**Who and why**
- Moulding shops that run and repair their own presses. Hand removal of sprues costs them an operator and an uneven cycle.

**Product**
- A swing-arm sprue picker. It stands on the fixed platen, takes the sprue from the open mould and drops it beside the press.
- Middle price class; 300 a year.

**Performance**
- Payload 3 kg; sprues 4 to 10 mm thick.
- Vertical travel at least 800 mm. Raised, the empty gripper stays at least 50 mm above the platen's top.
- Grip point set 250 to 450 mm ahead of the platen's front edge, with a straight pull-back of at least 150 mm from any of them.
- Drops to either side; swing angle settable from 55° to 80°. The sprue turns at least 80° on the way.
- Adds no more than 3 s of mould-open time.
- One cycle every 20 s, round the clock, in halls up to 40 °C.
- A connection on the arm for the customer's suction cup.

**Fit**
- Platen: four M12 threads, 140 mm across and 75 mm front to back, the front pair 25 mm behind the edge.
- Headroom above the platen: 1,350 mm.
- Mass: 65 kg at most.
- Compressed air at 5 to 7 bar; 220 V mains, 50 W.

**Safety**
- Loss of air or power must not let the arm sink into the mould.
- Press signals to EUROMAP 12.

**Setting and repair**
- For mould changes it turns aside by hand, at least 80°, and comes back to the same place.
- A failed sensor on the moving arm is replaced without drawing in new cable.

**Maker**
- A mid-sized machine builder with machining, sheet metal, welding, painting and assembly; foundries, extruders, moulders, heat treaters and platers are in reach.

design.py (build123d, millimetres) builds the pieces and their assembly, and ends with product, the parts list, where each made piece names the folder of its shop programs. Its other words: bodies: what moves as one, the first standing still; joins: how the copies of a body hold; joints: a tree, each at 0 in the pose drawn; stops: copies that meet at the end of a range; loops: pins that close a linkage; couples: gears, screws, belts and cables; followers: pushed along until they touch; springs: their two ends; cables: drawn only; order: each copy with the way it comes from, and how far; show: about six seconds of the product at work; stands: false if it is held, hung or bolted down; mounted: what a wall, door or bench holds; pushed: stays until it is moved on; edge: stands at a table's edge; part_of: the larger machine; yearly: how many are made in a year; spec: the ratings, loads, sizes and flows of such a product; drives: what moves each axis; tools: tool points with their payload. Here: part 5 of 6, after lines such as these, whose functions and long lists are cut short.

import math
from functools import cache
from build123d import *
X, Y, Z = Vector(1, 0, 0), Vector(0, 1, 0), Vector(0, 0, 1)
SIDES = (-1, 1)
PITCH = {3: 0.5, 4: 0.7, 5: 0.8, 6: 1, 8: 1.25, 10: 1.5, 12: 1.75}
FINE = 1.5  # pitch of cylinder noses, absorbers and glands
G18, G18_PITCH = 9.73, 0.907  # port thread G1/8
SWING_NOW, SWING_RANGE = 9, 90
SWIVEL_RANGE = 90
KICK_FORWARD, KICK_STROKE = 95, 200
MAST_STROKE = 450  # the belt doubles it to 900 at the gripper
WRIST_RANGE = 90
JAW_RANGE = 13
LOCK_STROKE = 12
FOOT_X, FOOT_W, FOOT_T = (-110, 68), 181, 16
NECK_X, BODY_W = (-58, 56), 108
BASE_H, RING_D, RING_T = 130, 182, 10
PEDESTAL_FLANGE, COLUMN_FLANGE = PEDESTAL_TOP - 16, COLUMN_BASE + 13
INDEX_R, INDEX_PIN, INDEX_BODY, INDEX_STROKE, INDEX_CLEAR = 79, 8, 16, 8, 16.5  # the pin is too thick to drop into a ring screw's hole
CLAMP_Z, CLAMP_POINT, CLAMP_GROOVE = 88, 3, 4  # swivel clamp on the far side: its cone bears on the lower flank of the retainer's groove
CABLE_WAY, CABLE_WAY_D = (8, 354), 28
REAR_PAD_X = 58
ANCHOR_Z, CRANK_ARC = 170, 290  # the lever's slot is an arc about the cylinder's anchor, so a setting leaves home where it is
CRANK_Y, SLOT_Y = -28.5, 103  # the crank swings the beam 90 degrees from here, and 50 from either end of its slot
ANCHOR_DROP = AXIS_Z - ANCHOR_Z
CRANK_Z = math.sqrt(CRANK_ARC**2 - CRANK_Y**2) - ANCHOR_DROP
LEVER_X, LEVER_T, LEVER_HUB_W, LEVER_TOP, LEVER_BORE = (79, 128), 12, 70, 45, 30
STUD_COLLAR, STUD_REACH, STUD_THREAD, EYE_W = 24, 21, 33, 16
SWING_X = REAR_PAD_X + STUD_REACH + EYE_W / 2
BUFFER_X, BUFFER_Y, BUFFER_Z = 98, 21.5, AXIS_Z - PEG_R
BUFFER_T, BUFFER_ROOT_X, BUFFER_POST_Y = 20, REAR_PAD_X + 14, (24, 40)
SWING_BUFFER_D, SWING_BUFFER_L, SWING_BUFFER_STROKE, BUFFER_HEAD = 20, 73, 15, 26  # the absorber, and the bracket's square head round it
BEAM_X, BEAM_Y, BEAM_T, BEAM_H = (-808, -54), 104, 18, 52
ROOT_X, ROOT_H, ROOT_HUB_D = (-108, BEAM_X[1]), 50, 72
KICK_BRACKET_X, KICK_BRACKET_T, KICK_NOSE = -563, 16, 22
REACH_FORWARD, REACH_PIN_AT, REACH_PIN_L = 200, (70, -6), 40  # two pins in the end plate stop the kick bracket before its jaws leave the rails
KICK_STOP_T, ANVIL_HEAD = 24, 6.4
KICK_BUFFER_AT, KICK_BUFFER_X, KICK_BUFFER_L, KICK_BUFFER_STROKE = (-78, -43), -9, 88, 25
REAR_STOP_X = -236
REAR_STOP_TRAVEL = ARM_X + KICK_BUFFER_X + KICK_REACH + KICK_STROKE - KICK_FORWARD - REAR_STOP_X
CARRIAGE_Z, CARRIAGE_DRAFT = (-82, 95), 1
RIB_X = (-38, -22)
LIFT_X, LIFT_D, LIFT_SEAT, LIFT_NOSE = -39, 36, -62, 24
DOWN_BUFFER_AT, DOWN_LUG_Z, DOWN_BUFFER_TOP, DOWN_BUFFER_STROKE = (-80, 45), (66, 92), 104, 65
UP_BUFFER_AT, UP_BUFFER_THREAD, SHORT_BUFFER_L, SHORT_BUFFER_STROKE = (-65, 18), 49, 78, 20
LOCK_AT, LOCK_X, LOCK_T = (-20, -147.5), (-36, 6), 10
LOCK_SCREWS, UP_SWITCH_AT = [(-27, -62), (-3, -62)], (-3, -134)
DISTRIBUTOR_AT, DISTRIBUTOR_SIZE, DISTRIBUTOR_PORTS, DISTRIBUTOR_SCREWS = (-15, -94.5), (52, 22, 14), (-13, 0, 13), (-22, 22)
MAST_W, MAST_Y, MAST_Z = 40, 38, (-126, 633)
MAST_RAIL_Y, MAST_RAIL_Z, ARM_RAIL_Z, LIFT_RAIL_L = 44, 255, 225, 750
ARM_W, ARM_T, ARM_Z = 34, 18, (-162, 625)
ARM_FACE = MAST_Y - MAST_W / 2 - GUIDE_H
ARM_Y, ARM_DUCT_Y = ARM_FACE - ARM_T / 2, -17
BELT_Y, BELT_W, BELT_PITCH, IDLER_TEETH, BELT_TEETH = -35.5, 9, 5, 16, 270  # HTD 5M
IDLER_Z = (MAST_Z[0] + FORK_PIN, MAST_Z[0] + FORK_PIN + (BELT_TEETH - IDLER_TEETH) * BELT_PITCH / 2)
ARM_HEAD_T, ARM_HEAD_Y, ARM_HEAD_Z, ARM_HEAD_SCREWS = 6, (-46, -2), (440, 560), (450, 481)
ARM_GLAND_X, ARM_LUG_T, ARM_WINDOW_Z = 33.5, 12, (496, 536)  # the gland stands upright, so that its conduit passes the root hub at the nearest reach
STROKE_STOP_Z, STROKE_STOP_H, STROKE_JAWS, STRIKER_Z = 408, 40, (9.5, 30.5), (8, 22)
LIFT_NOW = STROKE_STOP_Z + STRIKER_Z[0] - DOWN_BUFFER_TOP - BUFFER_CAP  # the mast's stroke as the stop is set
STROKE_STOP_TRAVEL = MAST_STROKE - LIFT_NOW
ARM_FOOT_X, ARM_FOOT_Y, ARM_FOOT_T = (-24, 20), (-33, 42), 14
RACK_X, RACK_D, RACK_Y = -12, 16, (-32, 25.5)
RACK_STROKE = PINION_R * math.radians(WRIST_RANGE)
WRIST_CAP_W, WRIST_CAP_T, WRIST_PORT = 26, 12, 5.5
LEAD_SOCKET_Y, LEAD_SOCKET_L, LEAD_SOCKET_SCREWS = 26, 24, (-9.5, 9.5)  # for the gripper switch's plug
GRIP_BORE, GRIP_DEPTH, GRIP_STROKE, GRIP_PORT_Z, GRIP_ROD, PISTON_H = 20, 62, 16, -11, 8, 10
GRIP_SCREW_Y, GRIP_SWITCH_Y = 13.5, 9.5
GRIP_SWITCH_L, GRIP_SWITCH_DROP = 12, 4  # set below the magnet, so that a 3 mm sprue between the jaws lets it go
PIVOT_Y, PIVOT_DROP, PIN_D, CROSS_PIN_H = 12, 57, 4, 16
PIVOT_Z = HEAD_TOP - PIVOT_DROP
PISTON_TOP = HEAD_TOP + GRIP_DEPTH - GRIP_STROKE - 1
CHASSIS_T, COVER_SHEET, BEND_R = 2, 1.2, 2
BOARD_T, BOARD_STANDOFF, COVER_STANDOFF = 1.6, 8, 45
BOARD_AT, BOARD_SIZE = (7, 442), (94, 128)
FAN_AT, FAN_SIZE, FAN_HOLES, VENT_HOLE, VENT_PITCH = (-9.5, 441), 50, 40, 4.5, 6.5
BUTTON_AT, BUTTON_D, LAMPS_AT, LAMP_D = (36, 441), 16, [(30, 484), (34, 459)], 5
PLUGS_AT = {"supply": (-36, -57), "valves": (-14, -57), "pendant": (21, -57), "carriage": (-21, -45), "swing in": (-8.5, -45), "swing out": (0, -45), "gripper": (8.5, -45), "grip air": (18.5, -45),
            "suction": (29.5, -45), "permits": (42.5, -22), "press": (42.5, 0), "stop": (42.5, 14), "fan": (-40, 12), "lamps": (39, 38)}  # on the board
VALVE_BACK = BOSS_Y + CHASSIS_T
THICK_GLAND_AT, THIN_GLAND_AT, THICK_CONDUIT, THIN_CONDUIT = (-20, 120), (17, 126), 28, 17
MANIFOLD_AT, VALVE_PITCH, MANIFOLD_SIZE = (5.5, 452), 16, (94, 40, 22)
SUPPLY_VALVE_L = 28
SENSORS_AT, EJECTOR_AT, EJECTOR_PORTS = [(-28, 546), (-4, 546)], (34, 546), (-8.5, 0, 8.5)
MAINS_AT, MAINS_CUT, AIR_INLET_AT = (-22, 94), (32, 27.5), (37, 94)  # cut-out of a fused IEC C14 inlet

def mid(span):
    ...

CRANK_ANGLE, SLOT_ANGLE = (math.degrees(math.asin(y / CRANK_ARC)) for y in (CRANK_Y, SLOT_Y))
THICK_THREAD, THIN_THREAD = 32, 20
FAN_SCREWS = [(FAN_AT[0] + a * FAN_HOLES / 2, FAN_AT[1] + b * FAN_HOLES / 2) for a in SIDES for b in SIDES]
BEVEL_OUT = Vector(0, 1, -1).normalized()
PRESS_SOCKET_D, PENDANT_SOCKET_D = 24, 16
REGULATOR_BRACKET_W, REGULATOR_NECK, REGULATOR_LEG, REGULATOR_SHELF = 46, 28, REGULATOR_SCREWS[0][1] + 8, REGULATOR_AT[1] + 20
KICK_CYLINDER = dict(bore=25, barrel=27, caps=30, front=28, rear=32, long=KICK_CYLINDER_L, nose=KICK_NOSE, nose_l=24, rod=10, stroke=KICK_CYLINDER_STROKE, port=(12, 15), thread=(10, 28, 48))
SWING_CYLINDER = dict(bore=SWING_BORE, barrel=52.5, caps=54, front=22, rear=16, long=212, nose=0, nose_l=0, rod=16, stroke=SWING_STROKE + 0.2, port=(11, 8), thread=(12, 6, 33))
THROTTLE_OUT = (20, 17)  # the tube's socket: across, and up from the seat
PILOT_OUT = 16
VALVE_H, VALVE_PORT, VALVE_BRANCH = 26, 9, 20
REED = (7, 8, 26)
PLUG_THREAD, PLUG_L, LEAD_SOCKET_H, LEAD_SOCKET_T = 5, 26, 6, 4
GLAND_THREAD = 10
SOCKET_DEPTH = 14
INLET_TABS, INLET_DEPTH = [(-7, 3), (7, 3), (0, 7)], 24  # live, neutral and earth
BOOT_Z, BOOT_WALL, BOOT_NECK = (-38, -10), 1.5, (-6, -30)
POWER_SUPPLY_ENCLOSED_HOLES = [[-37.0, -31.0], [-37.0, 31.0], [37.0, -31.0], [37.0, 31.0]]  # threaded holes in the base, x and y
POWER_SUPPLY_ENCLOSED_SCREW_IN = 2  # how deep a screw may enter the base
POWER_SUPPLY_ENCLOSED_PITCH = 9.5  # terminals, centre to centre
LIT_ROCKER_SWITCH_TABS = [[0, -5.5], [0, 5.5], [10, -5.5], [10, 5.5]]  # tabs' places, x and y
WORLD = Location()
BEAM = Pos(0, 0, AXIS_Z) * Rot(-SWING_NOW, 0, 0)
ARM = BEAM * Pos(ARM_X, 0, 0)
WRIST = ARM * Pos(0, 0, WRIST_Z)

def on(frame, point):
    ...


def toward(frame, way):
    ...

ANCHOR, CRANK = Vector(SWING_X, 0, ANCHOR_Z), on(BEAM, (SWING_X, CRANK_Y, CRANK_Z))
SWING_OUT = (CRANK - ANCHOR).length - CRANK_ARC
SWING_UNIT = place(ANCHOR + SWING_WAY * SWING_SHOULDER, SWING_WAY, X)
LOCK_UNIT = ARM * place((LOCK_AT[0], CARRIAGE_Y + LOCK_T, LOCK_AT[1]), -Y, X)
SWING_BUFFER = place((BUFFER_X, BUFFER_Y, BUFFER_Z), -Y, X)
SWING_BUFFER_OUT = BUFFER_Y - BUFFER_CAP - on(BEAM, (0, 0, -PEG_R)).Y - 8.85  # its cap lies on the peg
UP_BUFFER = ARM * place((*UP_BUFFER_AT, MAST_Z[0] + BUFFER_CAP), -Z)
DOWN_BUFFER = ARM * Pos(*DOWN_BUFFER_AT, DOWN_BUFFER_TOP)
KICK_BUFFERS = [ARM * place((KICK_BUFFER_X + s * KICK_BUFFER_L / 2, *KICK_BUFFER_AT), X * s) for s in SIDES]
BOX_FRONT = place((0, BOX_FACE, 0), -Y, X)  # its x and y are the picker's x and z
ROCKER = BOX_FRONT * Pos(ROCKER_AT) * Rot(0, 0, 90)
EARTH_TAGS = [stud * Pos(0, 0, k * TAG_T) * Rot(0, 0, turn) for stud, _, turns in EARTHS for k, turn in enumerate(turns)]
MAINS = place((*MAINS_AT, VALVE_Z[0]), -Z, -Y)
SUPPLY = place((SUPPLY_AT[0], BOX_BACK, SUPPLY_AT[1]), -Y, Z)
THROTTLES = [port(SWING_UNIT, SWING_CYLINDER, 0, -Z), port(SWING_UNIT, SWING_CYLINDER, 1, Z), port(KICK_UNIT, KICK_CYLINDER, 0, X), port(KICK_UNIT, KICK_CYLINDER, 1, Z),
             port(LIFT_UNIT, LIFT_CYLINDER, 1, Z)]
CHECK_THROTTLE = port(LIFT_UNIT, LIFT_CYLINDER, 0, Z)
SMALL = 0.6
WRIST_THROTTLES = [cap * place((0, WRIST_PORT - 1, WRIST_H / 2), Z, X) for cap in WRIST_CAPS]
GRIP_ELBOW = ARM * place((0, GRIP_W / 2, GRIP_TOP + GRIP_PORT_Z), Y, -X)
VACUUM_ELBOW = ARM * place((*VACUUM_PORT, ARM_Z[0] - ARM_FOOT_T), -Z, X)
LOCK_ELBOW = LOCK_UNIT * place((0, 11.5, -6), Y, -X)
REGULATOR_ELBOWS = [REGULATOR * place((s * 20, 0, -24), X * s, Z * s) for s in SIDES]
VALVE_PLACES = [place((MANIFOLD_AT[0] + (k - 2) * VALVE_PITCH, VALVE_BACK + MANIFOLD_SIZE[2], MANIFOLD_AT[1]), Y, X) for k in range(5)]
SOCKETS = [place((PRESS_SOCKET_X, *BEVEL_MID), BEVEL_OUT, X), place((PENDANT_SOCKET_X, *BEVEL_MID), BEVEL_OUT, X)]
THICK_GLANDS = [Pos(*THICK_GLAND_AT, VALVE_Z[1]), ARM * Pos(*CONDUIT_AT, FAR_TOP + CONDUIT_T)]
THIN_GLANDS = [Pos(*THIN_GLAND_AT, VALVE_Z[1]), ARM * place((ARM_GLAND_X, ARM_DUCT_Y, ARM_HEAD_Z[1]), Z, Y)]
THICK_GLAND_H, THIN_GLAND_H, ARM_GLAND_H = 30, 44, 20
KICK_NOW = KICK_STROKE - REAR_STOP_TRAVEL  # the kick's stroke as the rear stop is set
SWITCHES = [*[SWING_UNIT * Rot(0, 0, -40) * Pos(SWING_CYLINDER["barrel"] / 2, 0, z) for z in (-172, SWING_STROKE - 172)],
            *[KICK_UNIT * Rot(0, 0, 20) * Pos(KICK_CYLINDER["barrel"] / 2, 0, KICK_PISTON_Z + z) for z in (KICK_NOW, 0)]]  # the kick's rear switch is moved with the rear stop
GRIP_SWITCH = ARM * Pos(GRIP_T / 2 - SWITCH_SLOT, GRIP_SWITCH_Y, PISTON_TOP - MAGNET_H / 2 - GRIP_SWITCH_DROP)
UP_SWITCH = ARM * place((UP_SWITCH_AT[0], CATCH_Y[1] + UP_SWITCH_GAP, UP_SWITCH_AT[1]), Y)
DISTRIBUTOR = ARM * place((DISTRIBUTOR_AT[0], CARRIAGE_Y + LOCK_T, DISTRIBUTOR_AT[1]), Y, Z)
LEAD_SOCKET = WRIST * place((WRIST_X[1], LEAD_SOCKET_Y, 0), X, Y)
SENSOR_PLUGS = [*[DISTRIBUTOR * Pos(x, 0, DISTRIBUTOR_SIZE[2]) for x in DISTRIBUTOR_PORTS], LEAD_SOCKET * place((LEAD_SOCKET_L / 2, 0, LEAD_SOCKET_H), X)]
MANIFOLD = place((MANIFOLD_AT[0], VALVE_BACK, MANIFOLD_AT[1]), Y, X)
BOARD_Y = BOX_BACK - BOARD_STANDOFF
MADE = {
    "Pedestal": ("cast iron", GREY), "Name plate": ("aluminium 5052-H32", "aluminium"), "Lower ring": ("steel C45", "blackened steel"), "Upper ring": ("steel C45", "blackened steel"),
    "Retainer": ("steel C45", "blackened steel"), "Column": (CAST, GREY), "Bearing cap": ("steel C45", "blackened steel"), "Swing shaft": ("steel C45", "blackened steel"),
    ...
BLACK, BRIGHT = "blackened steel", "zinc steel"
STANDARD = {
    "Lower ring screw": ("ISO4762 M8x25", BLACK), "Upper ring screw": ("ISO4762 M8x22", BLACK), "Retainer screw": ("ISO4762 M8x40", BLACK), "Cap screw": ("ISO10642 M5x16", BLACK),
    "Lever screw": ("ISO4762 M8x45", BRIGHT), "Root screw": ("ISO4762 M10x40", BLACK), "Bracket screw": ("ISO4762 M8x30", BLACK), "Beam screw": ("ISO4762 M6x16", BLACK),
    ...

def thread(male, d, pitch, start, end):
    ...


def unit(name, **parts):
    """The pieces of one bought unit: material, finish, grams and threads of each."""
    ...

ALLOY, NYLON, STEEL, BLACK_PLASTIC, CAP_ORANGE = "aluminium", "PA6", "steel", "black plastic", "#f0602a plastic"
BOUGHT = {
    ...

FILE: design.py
    **unit("absorber lock nut M20 x 1.5", Absorber_nut=(STEEL, BLACK, 17, thread(False, 20, FINE, 0, 8))),
    **unit("sealing lock nut M5, its polyamide ring closes the thread against air", Sealing_nut=(STEEL, BRIGHT, 1.3, thread(False, 5, PITCH[5], 0, 5))),
    **unit("large washer DIN 9021 M5", Pinion_washer=(STEEL, BRIGHT, 1.5)),
    **unit("spacer sleeve 12 x 15 x 7", Wrist_sleeve=(STEEL, BRIGHT, 3.4)),
    **unit("one-way throttle G1/8, elbow for 6 mm tube", Throttle=("PBT", BLACK_PLASTIC, 12, thread(True, G18, G18_PITCH, 0, -5), thread(False, 5, 0.5, 24, 16)), Throttle_needle=("brass", "nickel", 8, thread(True, 5, 0.5, 24, 17))),
    **unit("one-way throttle G1/8 with pilot-operated check valve and manual exhaust button, elbow for 6 mm tube, pilot for 4 mm tube", Check_throttle=("PBT", BLACK_PLASTIC, 16, thread(True, G18, G18_PITCH, 0, -5), thread(False, 5, 0.5, 24, 16)),
           Check_needle=("brass", "nickel", 8, thread(True, 5, 0.5, 24, 17))),
    **unit("one-way throttle M5, elbow for 4 mm tube", Small_throttle=("PBT", BLACK_PLASTIC, 4, thread(True, 5, PITCH[5], 0, -5), thread(False, 3, 0.35, 24 * SMALL, 16 * SMALL)),
           Small_throttle_needle=("brass", "nickel", 2, thread(True, 3, 0.35, 24 * SMALL, 17 * SMALL))),
    **unit("push-in elbow M5 for 4 mm tube", Small_elbow=("PBT", BLACK_PLASTIC, 4, thread(True, 5, PITCH[5], 0, -5))),
    **unit("brass elbow 1/4 inch", Inlet_elbow=("brass", "brass", 35, thread(True, 13.16, 1.337, 0, -5))),
    **unit("push-in elbow G1/4 for 8 mm tube", Outlet_elbow=("PBT", BLACK_PLASTIC, 20, thread(True, 13.16, 1.337, 0, -5))),
    **unit("filter regulator AW20, 1/4 inch, 0.05 to 0.85 MPa, with gauge",
           Regulator=(ALLOY, "#dcdad6 paint", 170, thread(True, REGULATOR_NECK, 1, 0, 12), *[thread(False, 13.16, 1.337, (s * 20, 0, -24), (s * 11, 0, -24)) for s in SIDES]),
           Regulator_bowl=("PC", "clear", 35), Gauge_dial=(ALLOY, "white paint", 2)),
    **unit("regulator panel nut M28 x 1", Regulator_nut=("acetal (POM)", "#dcdad6 plastic", 5, thread(False, REGULATOR_NECK, 1, 0, 9))),
    # Supply valve: 3/2 with a gentle start; it vents without power or under 4 bar. Swing: 5/3, closed centre. Grip: 5/2, two coils, fed through a check valve. Lift, kick and vacuum: 5/2.
    **unit("valve terminal with a supply and dump valve and five solenoid valves, 24 V 1 W each, 700 L/min",
           Manifold=(ALLOY, "aluminium", 240), Supply_valve=(ALLOY, "aluminium", 140), Swing_valve=(ALLOY, "#dcdad6 plastic", 110), Axis_valve=(ALLOY, "#dcdad6 plastic", 85),
           Grip_valve=(ALLOY, "#dcdad6 plastic", 110), Tool_valve=(ALLOY, "#dcdad6 plastic", 85)),
    **unit("pressure switch -1 to 10 bar, 24 V", Pressure_switch=("PBT", "grey plastic", 30)),
    **unit("vacuum ejector, nozzle 1.0, with silencer", Ejector=(ALLOY, "black", 50)),
    **unit("reed switch 24 V for round cylinders", Reed_switch=(NYLON, BLACK_PLASTIC, 3)),
    **unit("switch strap 5 mm for a 50 mm cylinder", Swing_band=(NYLON, BLACK_PLASTIC, 0.6)),
    **unit("switch strap 5 mm for a 25 mm cylinder", Kick_band=(NYLON, BLACK_PLASTIC, 0.35)),
    **unit("reed switch 24 V, clip-in, for a 4 mm slot", Grip_switch=(NYLON, BLACK_PLASTIC, 0.4)),
    **unit("inductive proximity switch M8 x 1, 24 V, 2 mm range on all metals", Up_switch=("brass", "nickel", 15, thread(True, 8, 1, 0, 38))),
    **unit("sensor distributor, three M8 sockets, 24 V, with a five-core cable",
           Distributor=("PBT", BLACK_PLASTIC, 22, *[thread(False, 8, 1, (x, 0, DISTRIBUTOR_SIZE[2]), (x, 0, DISTRIBUTOR_SIZE[2] - PLUG_THREAD - 1)) for x in DISTRIBUTOR_PORTS])),
    **unit("flanged M8 socket, three pins, keyed, with its lead", Lead_socket=("PBT", BLACK_PLASTIC, 6, thread(False, 8, 1, *[(LEAD_SOCKET_L / 2 - x, 0, LEAD_SOCKET_H) for x in (0, PLUG_THREAD + 1)]))),
    **unit("moulded M8 plug, three pins, keyed", Sensor_plug=("PBT", BLACK_PLASTIC, 3, thread(True, 8, 1, 0, -PLUG_THREAD))),
    **unit("black nylon tie 5 x 150", Kick_tie=(NYLON, BLACK_PLASTIC, 0.6)),
    **unit("black nylon tie 3 x 150", Tube_tie=(NYLON, BLACK_PLASTIC, 0.4)),
    **unit("black nylon tie 3 x 100", Loop_tie=(NYLON, BLACK_PLASTIC, 0.25)),
    **unit("black nylon tie 3 x 80", Wrist_tie=(NYLON, BLACK_PLASTIC, 0.2)),
    **unit("conduit gland M32 x 1.5 for 28 mm conduit", Thick_gland=(NYLON, BLACK_PLASTIC, 16, thread(True, THICK_THREAD, FINE, 0, -GLAND_THREAD))),
    **unit("conduit gland M20 x 1.5 for 17 mm conduit", Thin_gland=(NYLON, BLACK_PLASTIC, 14, thread(True, THIN_THREAD, FINE, 0, -GLAND_THREAD))),
    **unit("short conduit gland M20 x 1.5 for 17 mm conduit", Arm_gland=(NYLON, BLACK_PLASTIC, 7, thread(True, THIN_THREAD, FINE, 0, -GLAND_THREAD))),
    **unit("gland nut M32 x 1.5", Thick_gland_nut=(NYLON, BLACK_PLASTIC, 3, thread(False, THICK_THREAD, FINE, 0, 6))),
    **unit("gland nut M20 x 1.5", Thin_gland_nut=(NYLON, BLACK_PLASTIC, 2, thread(False, THIN_THREAD, FINE, 0, 6))),
    **unit("rubber grommet for a 26 mm hole", Grommet=("rubber", "black rubber", 2)),
    **unit("round panel socket M24, 16 pins, keyed, 5 A", Press_socket=("zinc", "nickel", 35, thread(True, PRESS_SOCKET_D, 1, 0, -SOCKET_DEPTH))),
    **unit("round panel socket M16, 6 pins, keyed, 5 A", Pendant_socket=("zinc", "nickel", 15, thread(True, PENDANT_SOCKET_D, 1, 0, -SOCKET_DEPTH))),
    **unit("IEC appliance inlet C14, 10 A, with fuse, snap-in, 2 mm panel", Mains_inlet=(NYLON, BLACK_PLASTIC, 17)),
    **unit("insulating boot for a fused IEC inlet", Inlet_boot=("rubber", "black rubber", 8)),
    **unit("panel nut M24 x 1", Press_socket_nut=("brass", "nickel", 6, thread(False, PRESS_SOCKET_D, 1, 0, 4))),
    **unit("panel nut M16 x 1", Panel_nut=("brass", "nickel", 3, thread(False, 16, 1, 0, 3))),
    **unit("hexagon standoff M3 x 45, male and female", Cover_standoff=("brass", "nickel", 9, thread(True, 3, 0.5, 0, -5), thread(False, 3, 0.5, COVER_STANDOFF, COVER_STANDOFF - 6))),
    **unit("enclosed power supply 24 V 50 W, 2.2 A, 99 x 82 x 30",
           Power_supply=(ALLOY, "aluminium", 230, *[thread(False, 3, 0.5, (*p, 0), (*p, POWER_SUPPLY_ENCLOSED_SCREW_IN)) for p in POWER_SUPPLY_ENCLOSED_HOLES]), Terminal_cover=("PC", "clear", 1.5)),
    **unit("crimp earth tag M4 for 1.5 mm2", Earth_tag=("copper", "tin", 0.8)),
    **unit("axial fan 50 x 50 x 10, 24 V 1.5 W", Fan=("PBT", BLACK_PLASTIC, 20, *[thread(False, 3, 0.5, (x - FAN_AT[0], z - FAN_AT[1], 10), (x - FAN_AT[0], z - FAN_AT[1], 0)) for x, z in FAN_SCREWS])),
    **unit("lit rocker switch 31 x 25, cut-out 28.5 x 22, 2-pole, 16 A, 230 V", Mains_switch=("PA66", BLACK_PLASTIC, 11.2), Mains_rocker=("PC", "#b0202a plastic", 3.8)),
    **unit("latching stop button 16 mm, normally closed, 3 A", Stop_switch=(NYLON, BLACK_PLASTIC, 8, thread(True, BUTTON_D, 1, 0, -12)), Stop_button=("PC", "#d8262a plastic", 1)),
    **unit("snap-in pilot lamp 5 mm, 24 V", Lamp=("PC", "#30302c plastic", 1)),
}
PIECES = {**{name: {"folder": name.lower().replace(" ", "_"), "material": material, "finish": finish} for name, (material, finish) in MADE.items()},
          **{name: {"bought": size, "finish": finish} for name, (size, finish) in STANDARD.items()}, **BOUGHT}
for piece in ("Belt", "Swing band", "Kick band", "Kick tie", "Tube tie", "Loop tie", "Wrist tie"):
    PIECES[piece]["flexible"] = True
# Threads that the shop cuts and that carry a locknut or another made piece
PIECES["Column"]["threads"] = [thread(False, 12, PITCH[12], (REAR_PAD_X, 0, ANCHOR_Z), (REAR_PAD_X - 30, 0, ANCHOR_Z))]
PIECES["Pivot stud"]["threads"] = [thread(True, 12, PITCH[12], -3, -STUD_THREAD)]
PIECES["Carriage"]["threads"] = [thread(False, 20, FINE, *[(*DOWN_BUFFER_AT, z) for z in DOWN_LUG_Z]), thread(False, 20, FINE, *[(x, *KICK_BUFFER_AT) for x in RIB_X]),
                                 thread(False, 14, FINE, *[(*UP_BUFFER_AT, CARRIAGE_Z[0] + z) for z in (0, UP_BUFFER_THREAD)])]
PIECES["Lock bracket"]["threads"] = [thread(False, 8, 1, *[(UP_SWITCH_AT[0], y, UP_SWITCH_AT[1]) for y in (0, LOCK_T)])]
PIECES["Absorber bracket"]["threads"] = [thread(False, SWING_BUFFER_D, FINE, *[(BUFFER_X, y, 0) for y in BUFFER_POST_Y])]
PIECES["Kick bracket"]["threads"] = [thread(False, 10, PITCH[10], *[(x, *KICK_BUFFER_AT) for x in (0, KICK_BRACKET_T)])]
PIECES["Wrist cap"]["threads"] = [thread(False, 5, PITCH[5], (0, 7, 0), (0, WRIST_CAP_T, 0))]


def names(text):
    """Copies from a list such as "Mast, Mast screw 1-9, Jaw 2"."""
    copies = []
    for item in text.split(", "):
        piece, _, last = item.rpartition(" ")
        span = [int(n) for n in last.split("-")] if last[0].isdigit() else None
        copies += [f"{piece}-{n}" for n in range(span[0], span[-1] + 1)] if span else [f"{item}-1"]
    return copies


BODIES = {
    "base": "Pedestal, Name plate, Plate rivet 1-4, Bonding screw, Lower ring, Index bush 1-2, Lower ring screw 1-4",
    "swivel lever": "Swivel lever",
    "column": "Upper ring, Stop pin, Retainer, Retainer screw 1-4, Column, Upper ring screw 1-4, Index body, Swing bearing outer 1-2, Bearing cap 1-2, Bearing shim, Cap screw 1-8, Pivot stud 1, Clip 1, "
              "Absorber bracket, Bracket screw 1-2, Swing absorber, Absorber nut 3, Box chassis, Chassis screw 1-10, Grommet 1-2, Earth stud 1-4, Earth tag 1-7, Earth nut 1-4, "
              "Power supply, Terminal cover, Supply washer 1-4, Supply screw 1-4, Board standoff 1-5, "
              "Controller board, Cover standoff 1-3, Box screw 1-5, Box cover, Fan, Fan screw 1-4, Mains switch, Mains rocker, Stop switch, Stop button, Panel nut 1-2, Lamp 1-2, Valve chassis, Valve cover, "
              "Valve cover screw 1-4, Clinch nut 1-12, Manifold, Supply valve, Swing valve, Axis valve 1-2, Grip valve, Tool valve, Pressure switch 1-2, Ejector, Unit screw 1-8, Press socket, Pendant socket, Mains inlet, Inlet boot, Press socket nut, "
              "Grommet 3, Thick gland 1, Thick gland nut 1, Thin gland 1, Thin gland nut, Regulator bracket, Regulator, Regulator bowl, Gauge dial, Regulator nut, Inlet elbow, Outlet elbow",
    "index pin": "Index pin",
    "swing cylinder": "Swing cylinder, Swing cylinder caps, Reed switch 1-2, Swing band 1-2, Throttle 1-2, Throttle needle 1-2",
    "swing rod": "Swing rod, Rod end, Rod end ball, Rod end nut",
    "swing absorber": "Swing absorber rod, Swing absorber cap",
    "beam": "Swing shaft, Swing bearing inner 1-2, Shaft spacer, Locknut, Root key, Lever key, Swing lever, Lever screw, Root bracket, Root screw, Root lug, Lug screw, Beam dowel 1-4, "
            "Beam member 1-2, Beam screw 1-12, End plate, Reach pin 1-2, Kick rail 1-2, Kick rail screw 1-22",
    "crank": "Pivot stud 2, Clip 2",
    "crank nut": "Crank nut, Crank washer",
    "kick mount": "Kick bracket, Anvil bolt, Anvil nut, Rail jaw 1-2, Reach lever, Reach knob, Kick cylinder, Kick cylinder caps, Kick nose nut, Reed switch 3-4, Kick band 1-2, Kick tie, Loop tie, Throttle 3-4, Throttle needle 3-4",
    "rear stop": "Kick stop, Rail jaw 3, Jaw screw 1",
    "carriage": "Carriage, Kick rod, Floating joint, Rod nut 1, Kick block 1-4, Kick block screw 1-16, Kick absorber, Descent absorber, Absorber nut 1-2, Short absorber, Short absorber nut, "
                "Lift cylinder, Lift cylinder caps, Lift nose nut, Throttle 5, Throttle needle 5, Check throttle, Check needle, Tube tie 1-6, Conduit bracket, Conduit screw 1-2, Thick gland 2, Thick gland nut 2, Lock bracket, "
                "Lock screw 1-2, Lock cylinder, Small elbow 1, Up switch, Switch nut, Distributor, Distributor screw 1-2, Sensor plug 1-3, Lift block 1-2, Mast block screw 1-8, Belt plate 1, Belt screw 1-4",
    "front absorber": "Kick absorber rod 1, Kick absorber cap 1",
    "rear absorber": "Kick absorber rod 2, Kick absorber cap 2",
    "descent absorber": "Descent absorber rod, Descent absorber cap",
    "rise absorber": "Short absorber rod, Short absorber cap",
    "lock plunger": "Lock plunger",
    "mast": "Mast, Limit pin, Lift rod, Rod nut 2-3, Lift rail 1, Mast rail screw 1-13, Lift block 3-4, Arm block screw 1-8, Mast foot, Mast top, Mast screw 1-9, Tension screw, Tension nut 1-2, Mast cover, Mast cover screw 1-4, "
            "Pulley fork 1-2, Fork pin 1-2, Idler pin 1-2, Idler core 1-2, Belt",
    "lower idler": "Idler 1",
    "upper idler": "Idler 2",
    "stroke stop": "Stroke stop, Rail jaw 4-5, Jaw screw 2-3",
    "inner arm": "Inner arm, Lift rail 2, Arm rail screw 1-13, Arm head, Arm head screw 1-2, Belt end plate, Belt end screw 1-8, Arm gland, Small elbow 3, Vacuum plug, Arm foot, Arm foot screw 1-2, Wrist post 1-2, Post screw 1-2, "
                 "Lock catch, Catch screw 1-2, Lead socket, Socket screw 1-2, Sensor plug 4, Wrist tie, "
                 "Wrist body, Wrist cap 1-2, Cap seal 1-2, Wrist cap screw 1-8, Short stop screw, Long stop screw, Sealing nut 1-2, Small throttle 1-2, Small throttle needle 1-2, Wrist bearing outer 1-2",
    "rack": "Rack piston, Rack seal 1-2",
    "gripper": "Wrist pinion, Wrist bearing inner 1-2, Pinion washer, Pinion screw, Wrist sleeve, Gripper clamp, Clamp screw 1-2, Gripper body, Small elbow 2, Grip switch, Gripper head, Rod bush, Head screw 1-2, Jaw pin 1-2, Gripper spring",
    "gripper piston": "Gripper piston, Piston magnet, Piston seal, Cross pin",
    "near jaw": "Jaw 1",
    "far jaw": "Jaw 2",
}


def joint(name, kind, parent, child, frame, point, way, span=None, **more):
    return {"name": name, "type": kind, "on": parent, "moves": child, "at": on(frame, point), "axis": toward(frame, way), **({"range": list(span)} if span else {}), **more}


ORIGIN = (0, 0, 0)
REAR_STOP_BACK = ROOT_X[0] - REAR_STOP_X - KICK_STOP_T  # to the root bracket
JOINTS = [
    joint("swivel clamp", "screw", "base", "swivel lever", WORLD, (0, BODY_W / 2, CLAMP_Z), Y, (0, 90), pitch=PITCH[8]),  # a quarter turn frees it; nothing keeps it from being screwed right out
    # The index pin locks the swivel in a hardened bush at either end; the clamp draws the rings face to face, and holds it in between.
    joint("swivel", "hinge", "base", "column", WORLD, (0, 0, BASE_H), Z, (0, SWIVEL_RANGE), after={"swivel clamp": 90, "index": INDEX_STROKE}, holds_by=["Swivel lever-1", "Retainer-1"]),
    joint("index", "slide", "column", "index pin", WORLD, (-INDEX_R, 0, COLUMN_FLANGE), Z, (0, INDEX_STROKE)),
    # As the crank is set. With the crank on the far side and the absorber bracket turned over, it swings as far the other way
    joint("swing", "hinge", "column", "beam", BEAM, ORIGIN, -X, (-SWING_NOW, SWING_RANGE - SWING_NOW), after={"swing setting": 0}),
    joint("swing setting", "hinge", "beam", "crank", BEAM, (SWING_X, 0, -ANCHOR_DROP), -X, [s * SLOT_ANGLE - CRANK_ANGLE for s in SIDES], after={"crank nut": 90, "swing": -SWING_NOW}, holds_by=["Crank washer-1", "Swing lever-1"]),
    joint("crank nut", "screw", "crank", "crank nut", BEAM, (LEVER_X[1], CRANK_Y, CRANK_Z), X, (0, 90), pitch=PITCH[12]),  # a quarter turn frees the crank; it can be screwed right off
    joint("swing cylinder", "hinge", "column", "swing cylinder", WORLD, ANCHOR, X),
    joint("swing rod", "slide", "swing cylinder", "swing rod", SWING_UNIT, ORIGIN, Z, (-SWING_OUT, SWING_CYLINDER["stroke"] - SWING_OUT)),
    joint("swing absorber", "slide", "column", "swing absorber", SWING_BUFFER, ORIGIN, Z, (-SWING_BUFFER_OUT, SWING_BUFFER_STROKE - SWING_BUFFER_OUT)),
    joint("rear stop", "slide", "beam", "rear stop", BEAM, (REAR_STOP_X, -BEAM_Y, 0), X, (-KICK_NOW, REAR_STOP_BACK), after={"kick": -KICK_FORWARD}, holds_by=["Rail jaw-3", "Kick rail-1"]),
    # With lever and knob slack, kick cylinder and arm slide as one: the gripper works from 69 to 508 ahead of the platen's edge.
    joint("reach", "slide", "beam", "kick mount", BEAM, (KICK_BRACKET_X, -BEAM_Y, 0), X, (-REACH_FORWARD, KICK_NOW + REAR_STOP_BACK), after={"kick": -KICK_FORWARD, "rear stop": REAR_STOP_BACK}, holds_by=["Rail jaw-1", "Kick rail-1"]),
    joint("kick", "slide", "kick mount", "carriage", ARM, ORIGIN, X, (-KICK_FORWARD, KICK_STROKE - KICK_FORWARD), after={"rear stop": REAR_STOP_TRAVEL}),

    joint("front absorber", "slide", "carriage", "front absorber", KICK_BUFFERS[0], ORIGIN, Z, (-KICK_BUFFER_STROKE, 0)),
    joint("rear absorber", "slide", "carriage", "rear absorber", KICK_BUFFERS[1], ORIGIN, Z, (-KICK_BUFFER_STROKE, 0)),
    joint("descent absorber", "slide", "carriage", "descent absorber", DOWN_BUFFER, ORIGIN, Z, (-DOWN_BUFFER_STROKE, 0)),
    joint("rise absorber", "slide", "carriage", "rise absorber", UP_BUFFER, ORIGIN, Z, (0, SHORT_BUFFER_STROKE)),
    joint("lock", "slide", "carriage", "lock plunger", LOCK_UNIT, ORIGIN, -Z, (0, LOCK_STROKE)),
    joint("lift", "slide", "carriage", "mast", ARM, (-MAST_W / 2, MAST_RAIL_Y, 0), -Z, (0, MAST_STROKE), after={"lock": LOCK_STROKE, "stroke stop": STROKE_STOP_TRAVEL}),
    joint("stroke stop", "slide", "mast", "stroke stop", ARM, (-MAST_W / 2, MAST_RAIL_Y, STROKE_STOP_Z), Z, (DOWN_BUFFER_STROKE - LIFT_NOW, STROKE_STOP_TRAVEL), holds_by=["Rail jaw-4", "Lift rail-1"]),
    joint("lower idler", "hinge", "mast", "lower idler", ARM, (0, BELT_Y, IDLER_Z[0]), Y),
    joint("upper idler", "hinge", "mast", "upper idler", ARM, (0, BELT_Y, IDLER_Z[1]), Y),
    joint("telescope", "slide", "mast", "inner arm", ARM, (0, ARM_FACE, 0), -Z, (0, MAST_STROKE)),
    joint("wrist", "hinge", "inner arm", "gripper", WRIST, ORIGIN, -Z, (0, WRIST_RANGE)),
    joint("rack", "slide", "inner arm", "rack", WRIST, (RACK_X, 0, 0), Y, (0, RACK_STROKE)),
    joint("grip", "slide", "gripper", "gripper piston", ARM, (0, 0, PISTON_TOP), Z, (0, GRIP_STROKE)),
    joint("near jaw", "hinge", "gripper", "near jaw", ARM, (0, -PIVOT_Y, PIVOT_Z), -X, (0, JAW_RANGE)),
    joint("far jaw", "hinge", "gripper", "far jaw", ARM, (0, PIVOT_Y, PIVOT_Z), X, (0, JAW_RANGE)),
]


def put(text, way=None, travel=30, frame=WORLD):
    step = {"put": [text] if text[0] == "@" else names(text)}
    return step if way is None else {**step, "from": toward(frame, way), "travel": travel}


def fit(text, way, travel=30):
    """A step in the beam's directions."""
    return put(text, way, travel, BEAM)


def laid(text, how):
    return {"put": names(text), "in_place": how}


def group(name, *steps):
    return {"group": name, "steps": list(steps)}


def earthed(stud, tags, inward):
    """A stud is pressed into its sheet from behind, and takes its tags and its nut."""
    return [put(f"Earth stud {stud}", -inward, 15), *[put(f"Earth tag {n}", inward, 15) for n in tags], put(f"Earth nut {stud}", inward, 15)]


ORDER = [
    put("Pedestal"), put("Name plate", -Y), put("Plate rivet 1-4", -Y), put("Bonding screw", Z),
    group("swivel", put("Upper ring"), put("Stop pin", Z), group("index ring", put("Lower ring"), put("Index bush 1-2", Z)), put("@index ring", -Z), put("Retainer", -Z), put("Retainer screw 1-4", -Z, 45)),
    put("@swivel", Z, 50), put("Lower ring screw 1-4", -Z), put("Swivel lever", Y),
    put("Column", Z), put("Upper ring screw 1-4", Z), put("Index body, Index pin", Z, 40),
    group("regulator", put("Regulator, Regulator bowl, Gauge dial"), put("Inlet elbow", -X), put("Outlet elbow", X)),
    put("Regulator bracket", Y), put("Chassis screw 9-10", Y), put("@regulator", -Z, 45), put("Regulator nut", Z, 45),
    group("valve box", put("Valve chassis"), put("Clinch nut 1-8", -Y), put("Clinch nut 9-10", X), put("Clinch nut 11-12", -X), *earthed(1, (1, 2, 3), Y),
          put("Grommet 2", Y), put("Grommet 3", -Z), put("Mains inlet", -Z, 40), put("Inlet boot", Z), put("Manifold, Supply valve, Swing valve, Axis valve 1-2, Grip valve, Tool valve", Y, 100), put("Pressure switch 1-2, Ejector", Y, 100),
          put("Unit screw 1-8", Y, 100), put("Press socket, Pendant socket", BEVEL_OUT), put("Press socket nut, Panel nut 2", -BEVEL_OUT, 15),
          put("Thick gland 1, Thin gland 1", Z), put("Thick gland nut 1, Thin gland nut", -Z, 12)),
    put("@valve box", Y), put("Chassis screw 5-8", Y, 100), group("valve lid", put("Valve cover"), *earthed(2, (4,), -Y)), put("@valve lid", Y, 95), put("Valve cover screw 1-2", -X), put("Valve cover screw 3-4", X),
    group("shaft", put("Swing shaft"), put("Swing bearing outer 1, Swing bearing inner 1", X, 180), put("Shaft spacer", X, 165), put("Swing bearing outer 2, Swing bearing inner 2", X, 80), put("Locknut", X, 65),
          fit("Root key", Z), fit("Lever key", -Z)),
    put("@shaft", -X, 190), put("Bearing cap 1", -X, 90), put("Cap screw 1-4", -X), put("Bearing shim", X, 65), put("Bearing cap 2", X, 65), put("Cap screw 5-8", X),
    put("Root bracket", -X, 80), fit("Root screw", -Y, 55), fit("Root lug", Z), fit("Lug screw", Z),
    put("Pivot stud 1", X, 40),
    put("Absorber bracket", X), put("Bracket screw 1-2", X), put("Swing absorber, Swing absorber rod, Swing absorber cap", -Y, 85), put("Absorber nut 3", Y, 70),
    group("swing cylinder", put("Swing cylinder, Swing cylinder caps, Swing rod"), put("Rod end nut", Z, 35, SWING_UNIT), put("Rod end, Rod end ball", Z, 30, SWING_UNIT), put("Pivot stud 2", X), fit("Clip 2", Z),
          put("Throttle 1, Throttle needle 1", Y, 20, SWING_UNIT), put("Throttle 2, Throttle needle 2", Y, 20, SWING_UNIT), put("Reed switch 1-2", X, 20, SWITCHES[0]), laid("Swing band 1-2", "tied")),
    put("@swing cylinder", X), put("Clip 1", Y),
    put("Swing lever", X, 55), fit("Lever screw", -Y, 60), put("Crank washer", X), put("Crank nut", X),
    fit("Beam dowel 1-2", -Y), fit("Beam dowel 3-4", Y),
    group("near member", put("Beam member 1"), fit("Kick rail 1", Y), fit("Kick rail screw 1-11", Y)),
    fit("@near member", -Y), fit("Beam screw 3-6", -Y),
    group("far member", put("Beam member 2"), fit("Kick rail 2", -Y), fit("Kick rail screw 12-22", -Y)),
    fit("@far member", Y), fit("Beam screw 9-12", Y),
    fit("Kick stop", -Z), fit("Rail jaw 3", Z), fit("Jaw screw 1", Z),
    group("gripper", put("Gripper head"), fit("Rod bush", Z), fit("Gripper spring", Z),
          group("piston", put("Gripper piston"), fit("Piston magnet", Z), laid("Piston seal", "opened")), fit("@piston", Z, 100), fit("Gripper body", Z, 60), fit("Head screw 1-2", -Z, 75),
          fit("Jaw 1", -Y), fit("Jaw 2", Y), fit("Jaw pin 1-2", -X), fit("Cross pin", X), fit("Small elbow 2", Y), fit("Grip switch", X)),
    group("wrist", put("Wrist body"), group("rack", put("Rack piston"), laid("Rack seal 2", "opened")), fit("@rack", Y, 100),
          laid("Rack seal 1", "opened"), fit("Wrist pinion", Z, 55),  # the rack is pushed 10 on to take this seal, and drawn back over the lead-in
          fit("Wrist bearing outer 1, Wrist bearing inner 1", -Z), fit("Wrist bearing outer 2, Wrist bearing inner 2", Z), fit("Pinion washer", Z), fit("Pinion screw", Z),
          fit("Cap seal 1", -Y), fit("Cap seal 2", Y), fit("Wrist cap 1", -Y), fit("Wrist cap 2", Y), fit("Wrist cap screw 1-4", -Y), fit("Wrist cap screw 5-8", Y),
          fit("Sealing nut 1", -Y), fit("Sealing nut 2", Y), fit("Short stop screw", -Y, 35), fit("Long stop screw", Y, 55),
          fit("Small throttle 1, Small throttle needle 1", Z), fit("Small throttle 2, Small throttle needle 2", Z), fit("Lead socket", X), fit("Socket screw 1-2", X), fit("Sensor plug 4", Y)),
    group("inner arm", put("Inner arm"), fit("Lift rail 2", Y), fit("Arm rail screw 1-13", Y), fit("Arm foot", -Z), fit("Arm foot screw 1-2", -Z), fit("Small elbow 3", -Z), fit("Vacuum plug", Z),
          fit("Lock catch", Z), fit("Catch screw 1-2", Z)),
    group("carriage", put("Carriage"), fit("Lift block 1-2", X, 70), fit("Mast block screw 1-8", -X, 50), fit("Kick block 1-2", -Y), fit("Kick block 3-4", Y), fit("Kick block screw 1-8", -Y), fit("Kick block screw 9-16", Y),
          fit("Lift cylinder, Lift cylinder caps, Lift rod", Z, 260), fit("Lift nose nut", -Z, 80), fit("Rod nut 2", -Z, 40), fit("Throttle 5, Throttle needle 5", -X), fit("Check throttle, Check needle", -X),
          group("rise absorber", put("Short absorber, Short absorber rod, Short absorber cap"), fit("Short absorber nut", Z, 60)), fit("@rise absorber", -Z, 55), laid("Tube tie 1-6", "tied"),
          fit("Kick absorber, Kick absorber rod 1-2, Kick absorber cap 1-2", X, 110), fit("Absorber nut 1", X, 100), fit("Floating joint", -X)),
    group("arm", put("Mast"), fit("Lift rail 1", -X), fit("Mast rail screw 1-13", -X), fit("Lift block 3-4", -Y), fit("Arm block screw 1-8", Y, 50), fit("Mast foot", -Z), fit("Mast screw 1-4", -Z),
          group("lower fork", put("Pulley fork 1"), fit("Idler 1, Idler core 1", Z), fit("Idler pin 1", -Y), fit("Fork pin 1", -Z)), fit("@lower fork", Z), fit("Mast screw 5", -Z),
          fit("@inner arm", -Z, 790), fit("@carriage", Z, 800), fit("Rod nut 3", -Z, 16),
          fit("Descent absorber, Descent absorber rod, Descent absorber cap", Z, 145), fit("Absorber nut 2", Z, 100),
          fit("Stroke stop", Z, 215), fit("Rail jaw 4-5", Y), fit("Jaw screw 2-3", Y), fit("Limit pin", -X), fit("Mast top", Z), fit("Mast screw 6-9", Z),
          group("upper fork", put("Pulley fork 2"), fit("Idler 2, Idler core 2", -Z), fit("Idler pin 2", -Y), fit("Fork pin 2", Z)), fit("@upper fork", -Z), fit("Belt plate 1", X, 40), fit("Arm head", X), fit("Arm head screw 1-2", X),
          fit("Belt end plate", -Y), laid("Belt", "threaded"),  # one end is fed through both forks
          fit("Tension nut 1-2", -Y), fit("Tension screw", Z, 40), fit("Belt screw 1-4", -X, 60), fit("Belt end screw 1-8", X), fit("Arm gland", Z),
          fit("Mast cover", X, 45), fit("Mast cover screw 1-4", -Y),
          fit("Wrist post 1-2", -Z), fit("@wrist", -Z), fit("Post screw 1-2", -Z, 70), fit("Wrist sleeve", -Z), fit("Gripper clamp", -Z), fit("@gripper", -Z), fit("Clamp screw 1-2", -X),
          fit("Lock bracket", Y), fit("Lock screw 1-2", Y), fit("Lock cylinder, Lock plunger", Y, 45), fit("Small elbow 1", Z, 12), fit("Up switch", Y, 35), fit("Switch nut", Y),
          fit("Distributor", Y), fit("Distributor screw 1-2", Y), fit("Sensor plug 1-3", Y),
          fit("Conduit bracket", Y, 60), fit("Conduit screw 1-2", Z), fit("Thick gland 2", Z), fit("Thick gland nut 2", -Z)),
    fit("@arm", -X, 560),
    group("kick drive", put("Kick bracket"), put("Anvil nut", X), put("Anvil bolt", X), put("Kick cylinder, Kick cylinder caps, Kick rod", -X, 150), put("Kick nose nut", X, 140), put("Rod nut 1", X),
          fit("Throttle 3, Throttle needle 3", Z), fit("Throttle 4, Throttle needle 4", Z), put("Reed switch 3-4", X, 20, SWITCHES[2]), laid("Kick band 1-2, Kick tie", "tied")),
    put("@kick drive", -X, 400), fit("Rail jaw 1-2", Z), fit("Reach lever, Reach knob", Z),
    group("end plate", put("End plate"), fit("Reach pin 1-2", X)), fit("@end plate", -Z, 70), fit("Beam screw 1-2", -Y), fit("Beam screw 7-8", Y),
    group("control chassis", put("Box chassis"), put("Board standoff 1-5", Y), *earthed(3, (5, 6), -Y), put("Grommet 1", -Y), put("Power supply, Terminal cover", -Y), put("Supply washer 1-4", Y), put("Supply screw 1-4", Y),
          put("Controller board", -Y), put("Box screw 1-2", -Y), put("Cover standoff 1-3", -Y)),
    put("@control chassis", -Y), put("Chassis screw 1-4", -Y),
    group("control cover", put("Box cover"), *earthed(4, (7,), -X), put("Fan", Y, 60), put("Fan screw 1-4", -Y), put("Mains switch, Mains rocker", -Y), put("Stop switch, Stop button", -Y), put("Panel nut 1", Y, 60), put("Lamp 1-2", -Y)),
    put("@control cover", -Y, 60), put("Box screw 3-5", -Y), laid("Loop tie, Wrist tie", "tied"),
]


# ---------------------------------------------------------------- cables and tubes


def via(body, frame, *points):
    return [(body, on(frame, p)) for p in points]


def mouth(body, frame, point, lead):
    """The end of a line at a fitting, and the corner lead away from it."""
    return via(body, frame, point, Vector(point) + lead)


def line(d, corners, finish="black plastic", bend=4):
    """A tube or wire that runs straight from corner to corner, and round each in an arc of up to bend diameters."""
    points = [p for _, p in corners]
    ways = [(b - a).normalized() for a, b in zip(points, points[1:])]
    wants = [0, *[bend * d * math.tan(math.radians(a.get_angle(b)) / 2) for a, b in zip(ways, ways[1:])], 0]
    room = [min(1, (b - a).length / (p + q)) if p + q else 1 for a, b, p, q in zip(points, points[1:], wants, wants[1:])]
    through = [[corners[0][0], points[0], ways[0]]]
    for k, (body, point) in enumerate(corners[1:-1], 1):
        back = wants[k] * min(room[k - 1], room[k])
        through += [[body, spot, way] for spot, way in ((point - ways[k - 1] * back, ways[k - 1]), (point + ways[k] * back, ways[k]))]
    through.append([corners[-1][0], points[-1], ways[-1]])
    return {"d": d, "finish": finish, "through": [a for a, b in zip(through, through[1:]) if (a[1] - b[1]).length > 0.5] + through[-1:]}


def conduit(d, start, end, points):
    """A corrugated conduit that arches freely through points."""
    legs = [(b - a).normalized() for (_, a), (_, b) in zip(points, points[1:])]
    ways = [start.normalized(), *[(a + b).normalized() for a, b in zip(legs, legs[1:])], end]
    return {"d": d, "finish": "black rubber", "through": [[*point, way] for point, way in zip(points, ways)]}


def still(*points):
    return via("column", WORLD, *points)


def throttle_end(body, frame, lead, size=1):
    return mouth(body, frame, (THROTTLE_OUT[0] * size - 4, 0, THROTTLE_OUT[1] * size), X * lead)


def valve_end(station, offset, lead):
    """At a valve's outlet, offset below its middle."""
    return mouth("column", VALVE_PLACES[station], (0, offset, VALVE_H + 6), Z * lead)


def small_port(at, x=0, lead=16):
    return mouth("column", WORLD, (at[0] + x, VALVE_BACK + 22, at[1]), Y * lead)


def into(gland, x, y, lead=32):
    """From below into a gland of the valve box, where the conduit takes the line on."""
    return via("column", gland, (x, y, -lead), (x, y, 4))


def out_at_carriage(x, y, drop=55):
    return via("carriage", THICK_GLANDS[1], (x, y, 4), (x, y, -drop))


def down_the_arm(x, y, below):
    """From the arm's gland through the window and down the duct, to a corner below the arm's foot."""
    y, bend = y + ARM_DUCT_Y, mid(ARM_WINDOW_Z) - x / 2
    return via("inner arm", ARM, (ARM_GLAND_X + x, y, ARM_HEAD_Z[1] + 4), (ARM_GLAND_X + x, y, bend + 17), (x, y, bend - 11), (x, y, ARM_Z[0] - ARM_FOOT_T - below))


def plug(name, x=0, lead=30):
    u, v = PLUGS_AT[name]
    return mouth("column", WORLD, (BOARD_AT[0] + u + x, BOARD_Y - BOARD_T, BOARD_AT[1] + v), -Y * lead)


def through_column(x, z, near=-100, far=80):
    return still(*[(CABLE_WAY[0] + x, y, CABLE_WAY[1] + z) for y in (near, far)])


def under_box(x, y, low=300, high=372):
    """Down through the grommet in the valve box's floor."""
    return still(*[(AIR_INLET_AT[0] + x, AIR_INLET_AT[1] + y, z) for z in (high, low)])


def supply_terminal(k, lead=12):
    """Live, neutral, earth, 0 V and 24 V are 0 to 4."""
    return mouth("column", SUPPLY, (44.5, -33.25 + k * POWER_SUPPLY_ENCLOSED_PITCH, 18.5), X * lead)


def inlet_tab(k):
    """From a flag terminal inside the boot toward its neck."""
    return mouth("column", MAINS, (*INLET_TABS[k], -INLET_DEPTH - 5), -Y * 8)


def in_boot(x, y):
    """A place on the line through the boot's neck."""
    return via("column", MAINS, (BOOT_NECK[0] + x, y, BOOT_NECK[1]))


def sensor_plug(n, body, lead):
    return mouth(body, SENSOR_PLUGS[n], (0, 0, PLUG_L), Z * lead)


def earth_tag(n, lead=12):
    return mouth("column", EARTH_TAGS[n - 1], (12, 0, 2), X * lead)


def rocker_tab(k):
    x, y = LIT_ROCKER_SWITCH_TABS[k]
    return mouth("column", ROCKER, (x, y, -22.4), X * (12 if x else -14))


def on_cover(at, depth, lead):
    return mouth("column", BOX_FRONT, (*at, -depth), lead)


THICK, THIN = THICK_GLANDS[0], THIN_GLANDS[0]
IN_DUCT = [(-2, -2.4), (2, -2.4), (-4.2, 1.1), (4.2, 1.1), (0, 0.9)]  # wrist, wrist, gripper, vacuum, gripper's switch
BROWN, BLUE, GREEN, RED, GREY_WIRE = (f"{colour} plastic" for colour in ("#7a4a2a", "#2a58b0", "#58a030", "#c0281e", "#8a8c90"))
TIED_X, KICK_TIED_Z = LIFT_X - LIFT_D / 2 - 3, KICK_CYLINDER["barrel"] / 2 + 3.1
SHEATH_END = [(-34, -96, 432)]


def kick_loop(y, z=0):
    """The slack under the beam, from the carriage to the kick bracket."""
    return via("carriage", ARM, (-70 - z, 62 + y, -60), (-105 - z / 2, 58 + y, z - 133)) + via("kick mount", ARM, (-190 + z / 2, 52 + y, z - 121), (-216 + z, 40 + y, z - 38), (-250, 34 + y, z - 27))


def wrist_loop(y):
    """The slack that lets the wrist turn."""
    return via("inner arm", ARM, (-16, 92 + y, -212), (-30, 76 + y, -252))


AIR = [
    line(8, mouth("column", REGULATOR_ELBOWS[1], (20, 0, 16), X * 22) + under_box(0, -6, 320, 348)[::-1] + mouth("column", MANIFOLD, (32, MANIFOLD_SIZE[1] / 2 + SUPPLY_VALVE_L + 12, 11), Y * 20)[::-1], bend=3),
    # swing
    line(6, valve_end(0, VALVE_PORT, 22) + still((10, 136, 405)) + under_box(6.5, 0, 312) + still((78, 62, 298)) + throttle_end("swing cylinder", THROTTLES[0], 60)[::-1]),
    line(6, valve_end(0, -VALVE_PORT, 29) + still((-14, 143, 410)) + under_box(0, 7, 314) + still((76, 106, 310)) + throttle_end("swing cylinder", THROTTLES[1], 36)[::-1]),
    # lift and kick, up to the thick conduit and on from it
    *[line(6, valve_end(station, s * VALVE_PORT, 24 + 4 * s) + still((MANIFOLD_AT[0] + (station - 2) * VALVE_PITCH, 138 + 4 * s, 505)) + into(THICK, x, 3.2 * s)) for station, x in ((1, -3.2), (2, 3.2)) for s in SIDES],
    line(6, out_at_carriage(3.2, -3.2, 62) + via("carriage", ARM, (-98, 2, 24), (-82, 0, 58), (TIED_X, 0, 76), (TIED_X, 0, 445)) + throttle_end("carriage", THROTTLES[4], 28)[::-1]),
    line(6, out_at_carriage(-3.2, -3.2) + via("carriage", ARM, (-99, 48, -24), (-92, 36, -92)) + throttle_end("carriage", CHECK_THROTTLE, 34)[::-1]),
    line(6, out_at_carriage(3.2, 3.2) + kick_loop(3) + via("kick mount", BEAM, (-602, 46, -20)) + throttle_end("kick mount", THROTTLES[2], 32)[::-1], bend=12),
    line(6, out_at_carriage(-3.2, 3.2) + kick_loop(-3) + via("kick mount", BEAM, (-598, 30, -20), (-602, 24, 20), (-628, 0, KICK_TIED_Z), (-660, 0, KICK_TIED_Z), (-790, 0, KICK_TIED_Z + 3)) + throttle_end("kick mount", THROTTLES[3], 32)[::-1], bend=12),
    # the air that drives the lift down also opens its check throttle
    line(4, valve_end(1, -VALVE_BRANCH, 15) + still((-14, 120, 505)) + into(THICK, 0, -9)),
    line(4, out_at_carriage(0, -9, 30) + via("carriage", ARM, (-122, 62, 20), (-122, 56, -30), (-112, 20, -66), (-100, -34, -66)) + mouth("carriage", CHECK_THROTTLE, (0, PILOT_OUT - 4, THROTTLE_OUT[1]), Y * 24)[::-1]),
    # the lock takes the terminal's air, so it shuts as soon as the supply valve vents
    line(4, still((-14.5, 71, 480), (-14.5, 71, 523), (-24, 112, 523)) + into(THICK, -9, 0)),
    line(4, out_at_carriage(-9, 0) + via("carriage", ARM, (-118, 80, -45)) + mouth("carriage", LOCK_ELBOW, (12, 0, 9), X * 32)[::-1]),
    # wrist, gripper and vacuum, up to the thin conduit and on from it
    *[line(4, valve_end(0, s * VALVE_BRANCH, 19 + 3 * s) + still((-20, 130 + 3 * s, 500)) + into(THIN, *spot)) for s, spot in zip(SIDES, IN_DUCT)],
    line(4, valve_end(3, -VALVE_PORT, 20) + still((21.5, 134, 510)) + into(THIN, *IN_DUCT[2])),
    line(4, valve_end(3, -VALVE_BRANCH, 16) + still((14, 124, 522)) + small_port(SENSORS_AT[1], 0, 26)[::-1]),
    line(4, valve_end(4, -VALVE_BRANCH, 16) + still((40, 124, 522)) + small_port(EJECTOR_AT, EJECTOR_PORTS[2], 26)[::-1]),
    line(4, small_port(EJECTOR_AT, EJECTOR_PORTS[1], 14) + into(THIN, *IN_DUCT[3], 39)),
    line(4, small_port(EJECTOR_AT, EJECTOR_PORTS[0]) + small_port(SENSORS_AT[0])[::-1]),
    line(4, down_the_arm(*IN_DUCT[0], 16) + via("inner arm", ARM, (-40, -10, -193)) + throttle_end("inner arm", WRIST_THROTTLES[0], 20, SMALL)[::-1]),
    line(4, down_the_arm(*IN_DUCT[1], 18) + via("inner arm", ARM, (28, -12, -194)) + throttle_end("inner arm", WRIST_THROTTLES[1], 30, SMALL)[::-1]),
    line(4, down_the_arm(*IN_DUCT[2], 22) + via("inner arm", ARM, (32, 20, -199), (24, 92, -199)) + wrist_loop(0) + via("gripper", ARM, (-38, 54, -298)) + mouth("gripper", GRIP_ELBOW, (12, 0, 9), X * 22)[::-1], bend=8),
    line(4, down_the_arm(*IN_DUCT[3], 16) + via("inner arm", ARM, (32, -8, -189)) + mouth("inner arm", VACUUM_ELBOW, (12, 0, 9), X * 32)[::-1]),
]
CONDUITS = [
    conduit(THICK_CONDUIT, Vector(-1, 0.5, 3), toward(ARM, -Z), via("column", THICK, (0, 0, THICK_GLAND_H)) + still((-111, 183, 711), (-156, 368, 805), (-252, 399, 848), (-358, 300, 844), (-407, 202, 788))
            + via("carriage", THICK_GLANDS[1], (0, 0, THICK_GLAND_H))),
    conduit(THIN_CONDUIT, Z, toward(ARM, -Z), via("column", THIN, (0, 0, THIN_GLAND_H)) + still((62, 145, 723), (198, 212, 808), (193, 353, 911)) + via("mast", ARM, (330, 211, 533)) + via("inner arm", ARM, (165, 48, 607), (68, 3, 634))
            + via("inner arm", THIN_GLANDS[1], (0, 0, ARM_GLAND_H))),
]
WIRES = [
    # mains: a sheathed cable from the inlet's boot through the column to the switch, and from there to the power supply
    line(6.5, in_boot(-1.4, -11) + still((CABLE_WAY[0] + 5.5, 101.4, 360)) + through_column(5.5, 5, -96, 70)[:1] + still((-34, -96, 378), *SHEATH_END), bend=3),
    *[line(2.5, inlet_tab(k) + in_boot(-1.4 + s * 1.3, -11), colour) for k, s, colour in ((0, -1, BROWN), (1, 1, BLUE))],
    *[line(2.5, [(body, point + X * s * 1.3) for body, point in still(*SHEATH_END, (-34, -96, 452))] + rocker_tab(k)[::-1], colour) for k, s, colour in ((0, 1, BROWN), (1, -1, BLUE))],
    *[line(2.5, rocker_tab(k + 2) + still((1 - 3 * k, -90, 505), (1 - 3 * k, -90, 380)) + supply_terminal(k)[::-1], colour) for k, colour in enumerate((BROWN, BLUE))],
    # earth: inlet to valve chassis, and from there to its cover, the power supply, the control chassis and its cover
    line(2.5, inlet_tab(2) + in_boot(3.3, -10) + in_boot(3.3, -30) + still((6, 98, 378), (-35, 80, 380)) + earth_tag(1, 14)[::-1], GREEN),
    line(2.5, earth_tag(2, 14) + still((-24, 90, 385), (-38, 124, 384)) + earth_tag(4, 22)[::-1], GREEN),
    line(2.5, earth_tag(3, 9) + still((-14, 77.5, 354)) + through_column(-8.5, -3.5, -74, 77.5)[::-1] + supply_terminal(2, 22)[::-1], GREEN),
    line(2.5, supply_terminal(2, 14) + still((2, -76, 338)) + earth_tag(5)[::-1], GREEN),
    line(2.5, earth_tag(6, 15) + still((-26, -108, 371), (30, -108, 384)) + earth_tag(7, 16)[::-1], GREEN),
    # 24 V and 0 V to the board
    *[line(2, supply_terminal(k) + still((-14, -92, 344)) + plug("supply", x, 16)[::-1], colour) for k, x, colour in ((3, 2.5, BLUE), (4, -2.5, RED))],
    # on the cover
    *[line(1.2, plug(name, x + s * 1.25, 10) + on_cover((at[0] + s * 1.25, at[1]), depth, -Z * 8)[::-1], colour) for s, colour in zip(SIDES, (RED, BLUE))
      for name, x, at, depth in (("fan", 0, (FAN_AT[0] - 14, FAN_AT[1] + 22), COVER_SHEET + 10), ("stop", 0, BUTTON_AT, 22), ("lamps", -2.5, LAMPS_AT[0], 14), ("lamps", 2.5, LAMPS_AT[1], 14))],
    # through the column to the valves and the sockets
    line(5, plug("valves", 0, 18) + through_column(-3, 0, -87, 78) + mouth("column", MANIFOLD, (4, MANIFOLD_SIZE[1] / 2 + SUPPLY_VALVE_L + 10, 11), Y * 12)[::-1], GREY_WIRE),
    line(5, plug("press", 0, 34) + through_column(-4, -7, -104, 76) + mouth("column", SOCKETS[0], (-3, 0, -SOCKET_DEPTH), -Z * 24)[::-1], GREY_WIRE),
    line(6, plug("permits") + through_column(2, -7.5, far=74) + mouth("column", SOCKETS[0], (3, 0, -SOCKET_DEPTH), -Z * 24)[::-1], GREY_WIRE),
    line(4, plug("pendant") + through_column(2.5, -1.5) + mouth("column", SOCKETS[1], (0, 0, -SOCKET_DEPTH), -Z * 16)[::-1], GREY_WIRE),
    # switches: each lead from a plug of its own
    *[line(2.5, plug(name) + through_column(*way, far=76) + still((13.5 + x, 118, 380), (13.5 + x, 118, 520), (at[0] + 4, 72, 518), (at[0], 68.5, 524), (at[0], 68.5, at[1] - 16)))
      for name, way, x, at in zip(("suction", "grip air"), ((-8.5, 3.5), (-6.5, 6)), (-1.3, 1.3), SENSORS_AT)],
    line(5, plug("carriage", 0, 36) + through_column(-1.5, 7.8, -106, 76) + still((0, 116, 384), (-38, 122, 400), (-38, 122, 500)) + into(THICK, 0, 9)),
    line(2.5, plug("gripper") + through_column(-9.3, 0, far=76) + still((29.5, 122, 384), (29.5, 122, 500)) + into(THIN, *IN_DUCT[4])),
    line(3, plug("swing in") + through_column(9, -1, far=74) + under_box(-6.5, 0, 316, 356) + still((100, 84, 316)) + via("swing cylinder", SWITCHES[0], (16, 40, 85), (12, 0, 62), (3.5, 0, 28), (3.5, 0, REED[2] / 2)), bend=8),
    line(3, plug("swing out") + through_column(7.5, -4.5, far=74) + under_box(-6.5, 4.5, 320, 352) + still((112, 70, 290), (132, 10, 200))
         + via("swing cylinder", SWITCHES[1], (8, -12, -160), (10, -9, -110), (6, -4, -60), (3.5, 0, -28), (3.5, 0, -REED[2] / 2)), bend=8),
    # on the carriage: one cable to the distributor, and a plugged lead from there to each switch
    line(5, out_at_carriage(0, 9) + via("carriage", ARM, (-104, 88, -45)) + mouth("carriage", DISTRIBUTOR, (0, -DISTRIBUTOR_SIZE[1] / 2 - 6, DISTRIBUTOR_SIZE[2] / 2), -Y * 30)[::-1]),
    line(3, sensor_plug(0, "carriage", 10) + mouth("carriage", UP_SWITCH, (0, 0, 40), Z * 28)[::-1]),
    line(3, sensor_plug(1, "carriage", 12) + via("carriage", ARM, (-20, 146, -52), (-60, 84, -46)) + kick_loop(0, -4.4) + via("kick mount", BEAM, (-606, 38, -28))
         + via("kick mount", SWITCHES[2], (6, -4, 70), (3.5, 0, 30), (3.5, 0, REED[2] / 2)), bend=24),
    line(3, sensor_plug(2, "carriage", 12) + via("carriage", ARM, (-24, 140, -46), (-70, 84, -40)) + kick_loop(0, 4.4) + via("kick mount", BEAM, (-610, 36, -18))
         + via("kick mount", SWITCHES[3], (5, -11, 190), (5, -11, 100), (3.5, 0, 40), (3.5, 0, REED[2] / 2)), bend=24),
    # down the arm to the socket on the wrist, and a plugged lead from there to the gripper's switch
    line(2.5, down_the_arm(*IN_DUCT[4], 24) + via("inner arm", ARM, (21, -16, -200)) + mouth("inner arm", LEAD_SOCKET, (-LEAD_SOCKET_L / 2, 0, LEAD_SOCKET_H), -X * 26)[::-1]),
    line(2.5, sensor_plug(3, "inner arm", 32) + wrist_loop(3.4) + via("gripper", ARM, (-22, 76, -298), (22, 40, -290), (24, GRIP_SWITCH_Y + 5, -276))
         + mouth("gripper", GRIP_SWITCH, (2, 0, GRIP_SWITCH_L / 2), Z * 22)[::-1], bend=12),
]

product = {
    "name": "Telescopic swing-arm sprue picker",
    "yearly": 300,
    "part_of": "injection moulding machine",
    "stands": False,
    "mounted": ["Pedestal-1"],
    "edge": [-1, 0, -FOOT_X[0]],  # the platen ends here, and the arm goes down into the mould
    "pieces": PIECES,
    "bodies": {body: names(text) for body, text in BODIES.items()},
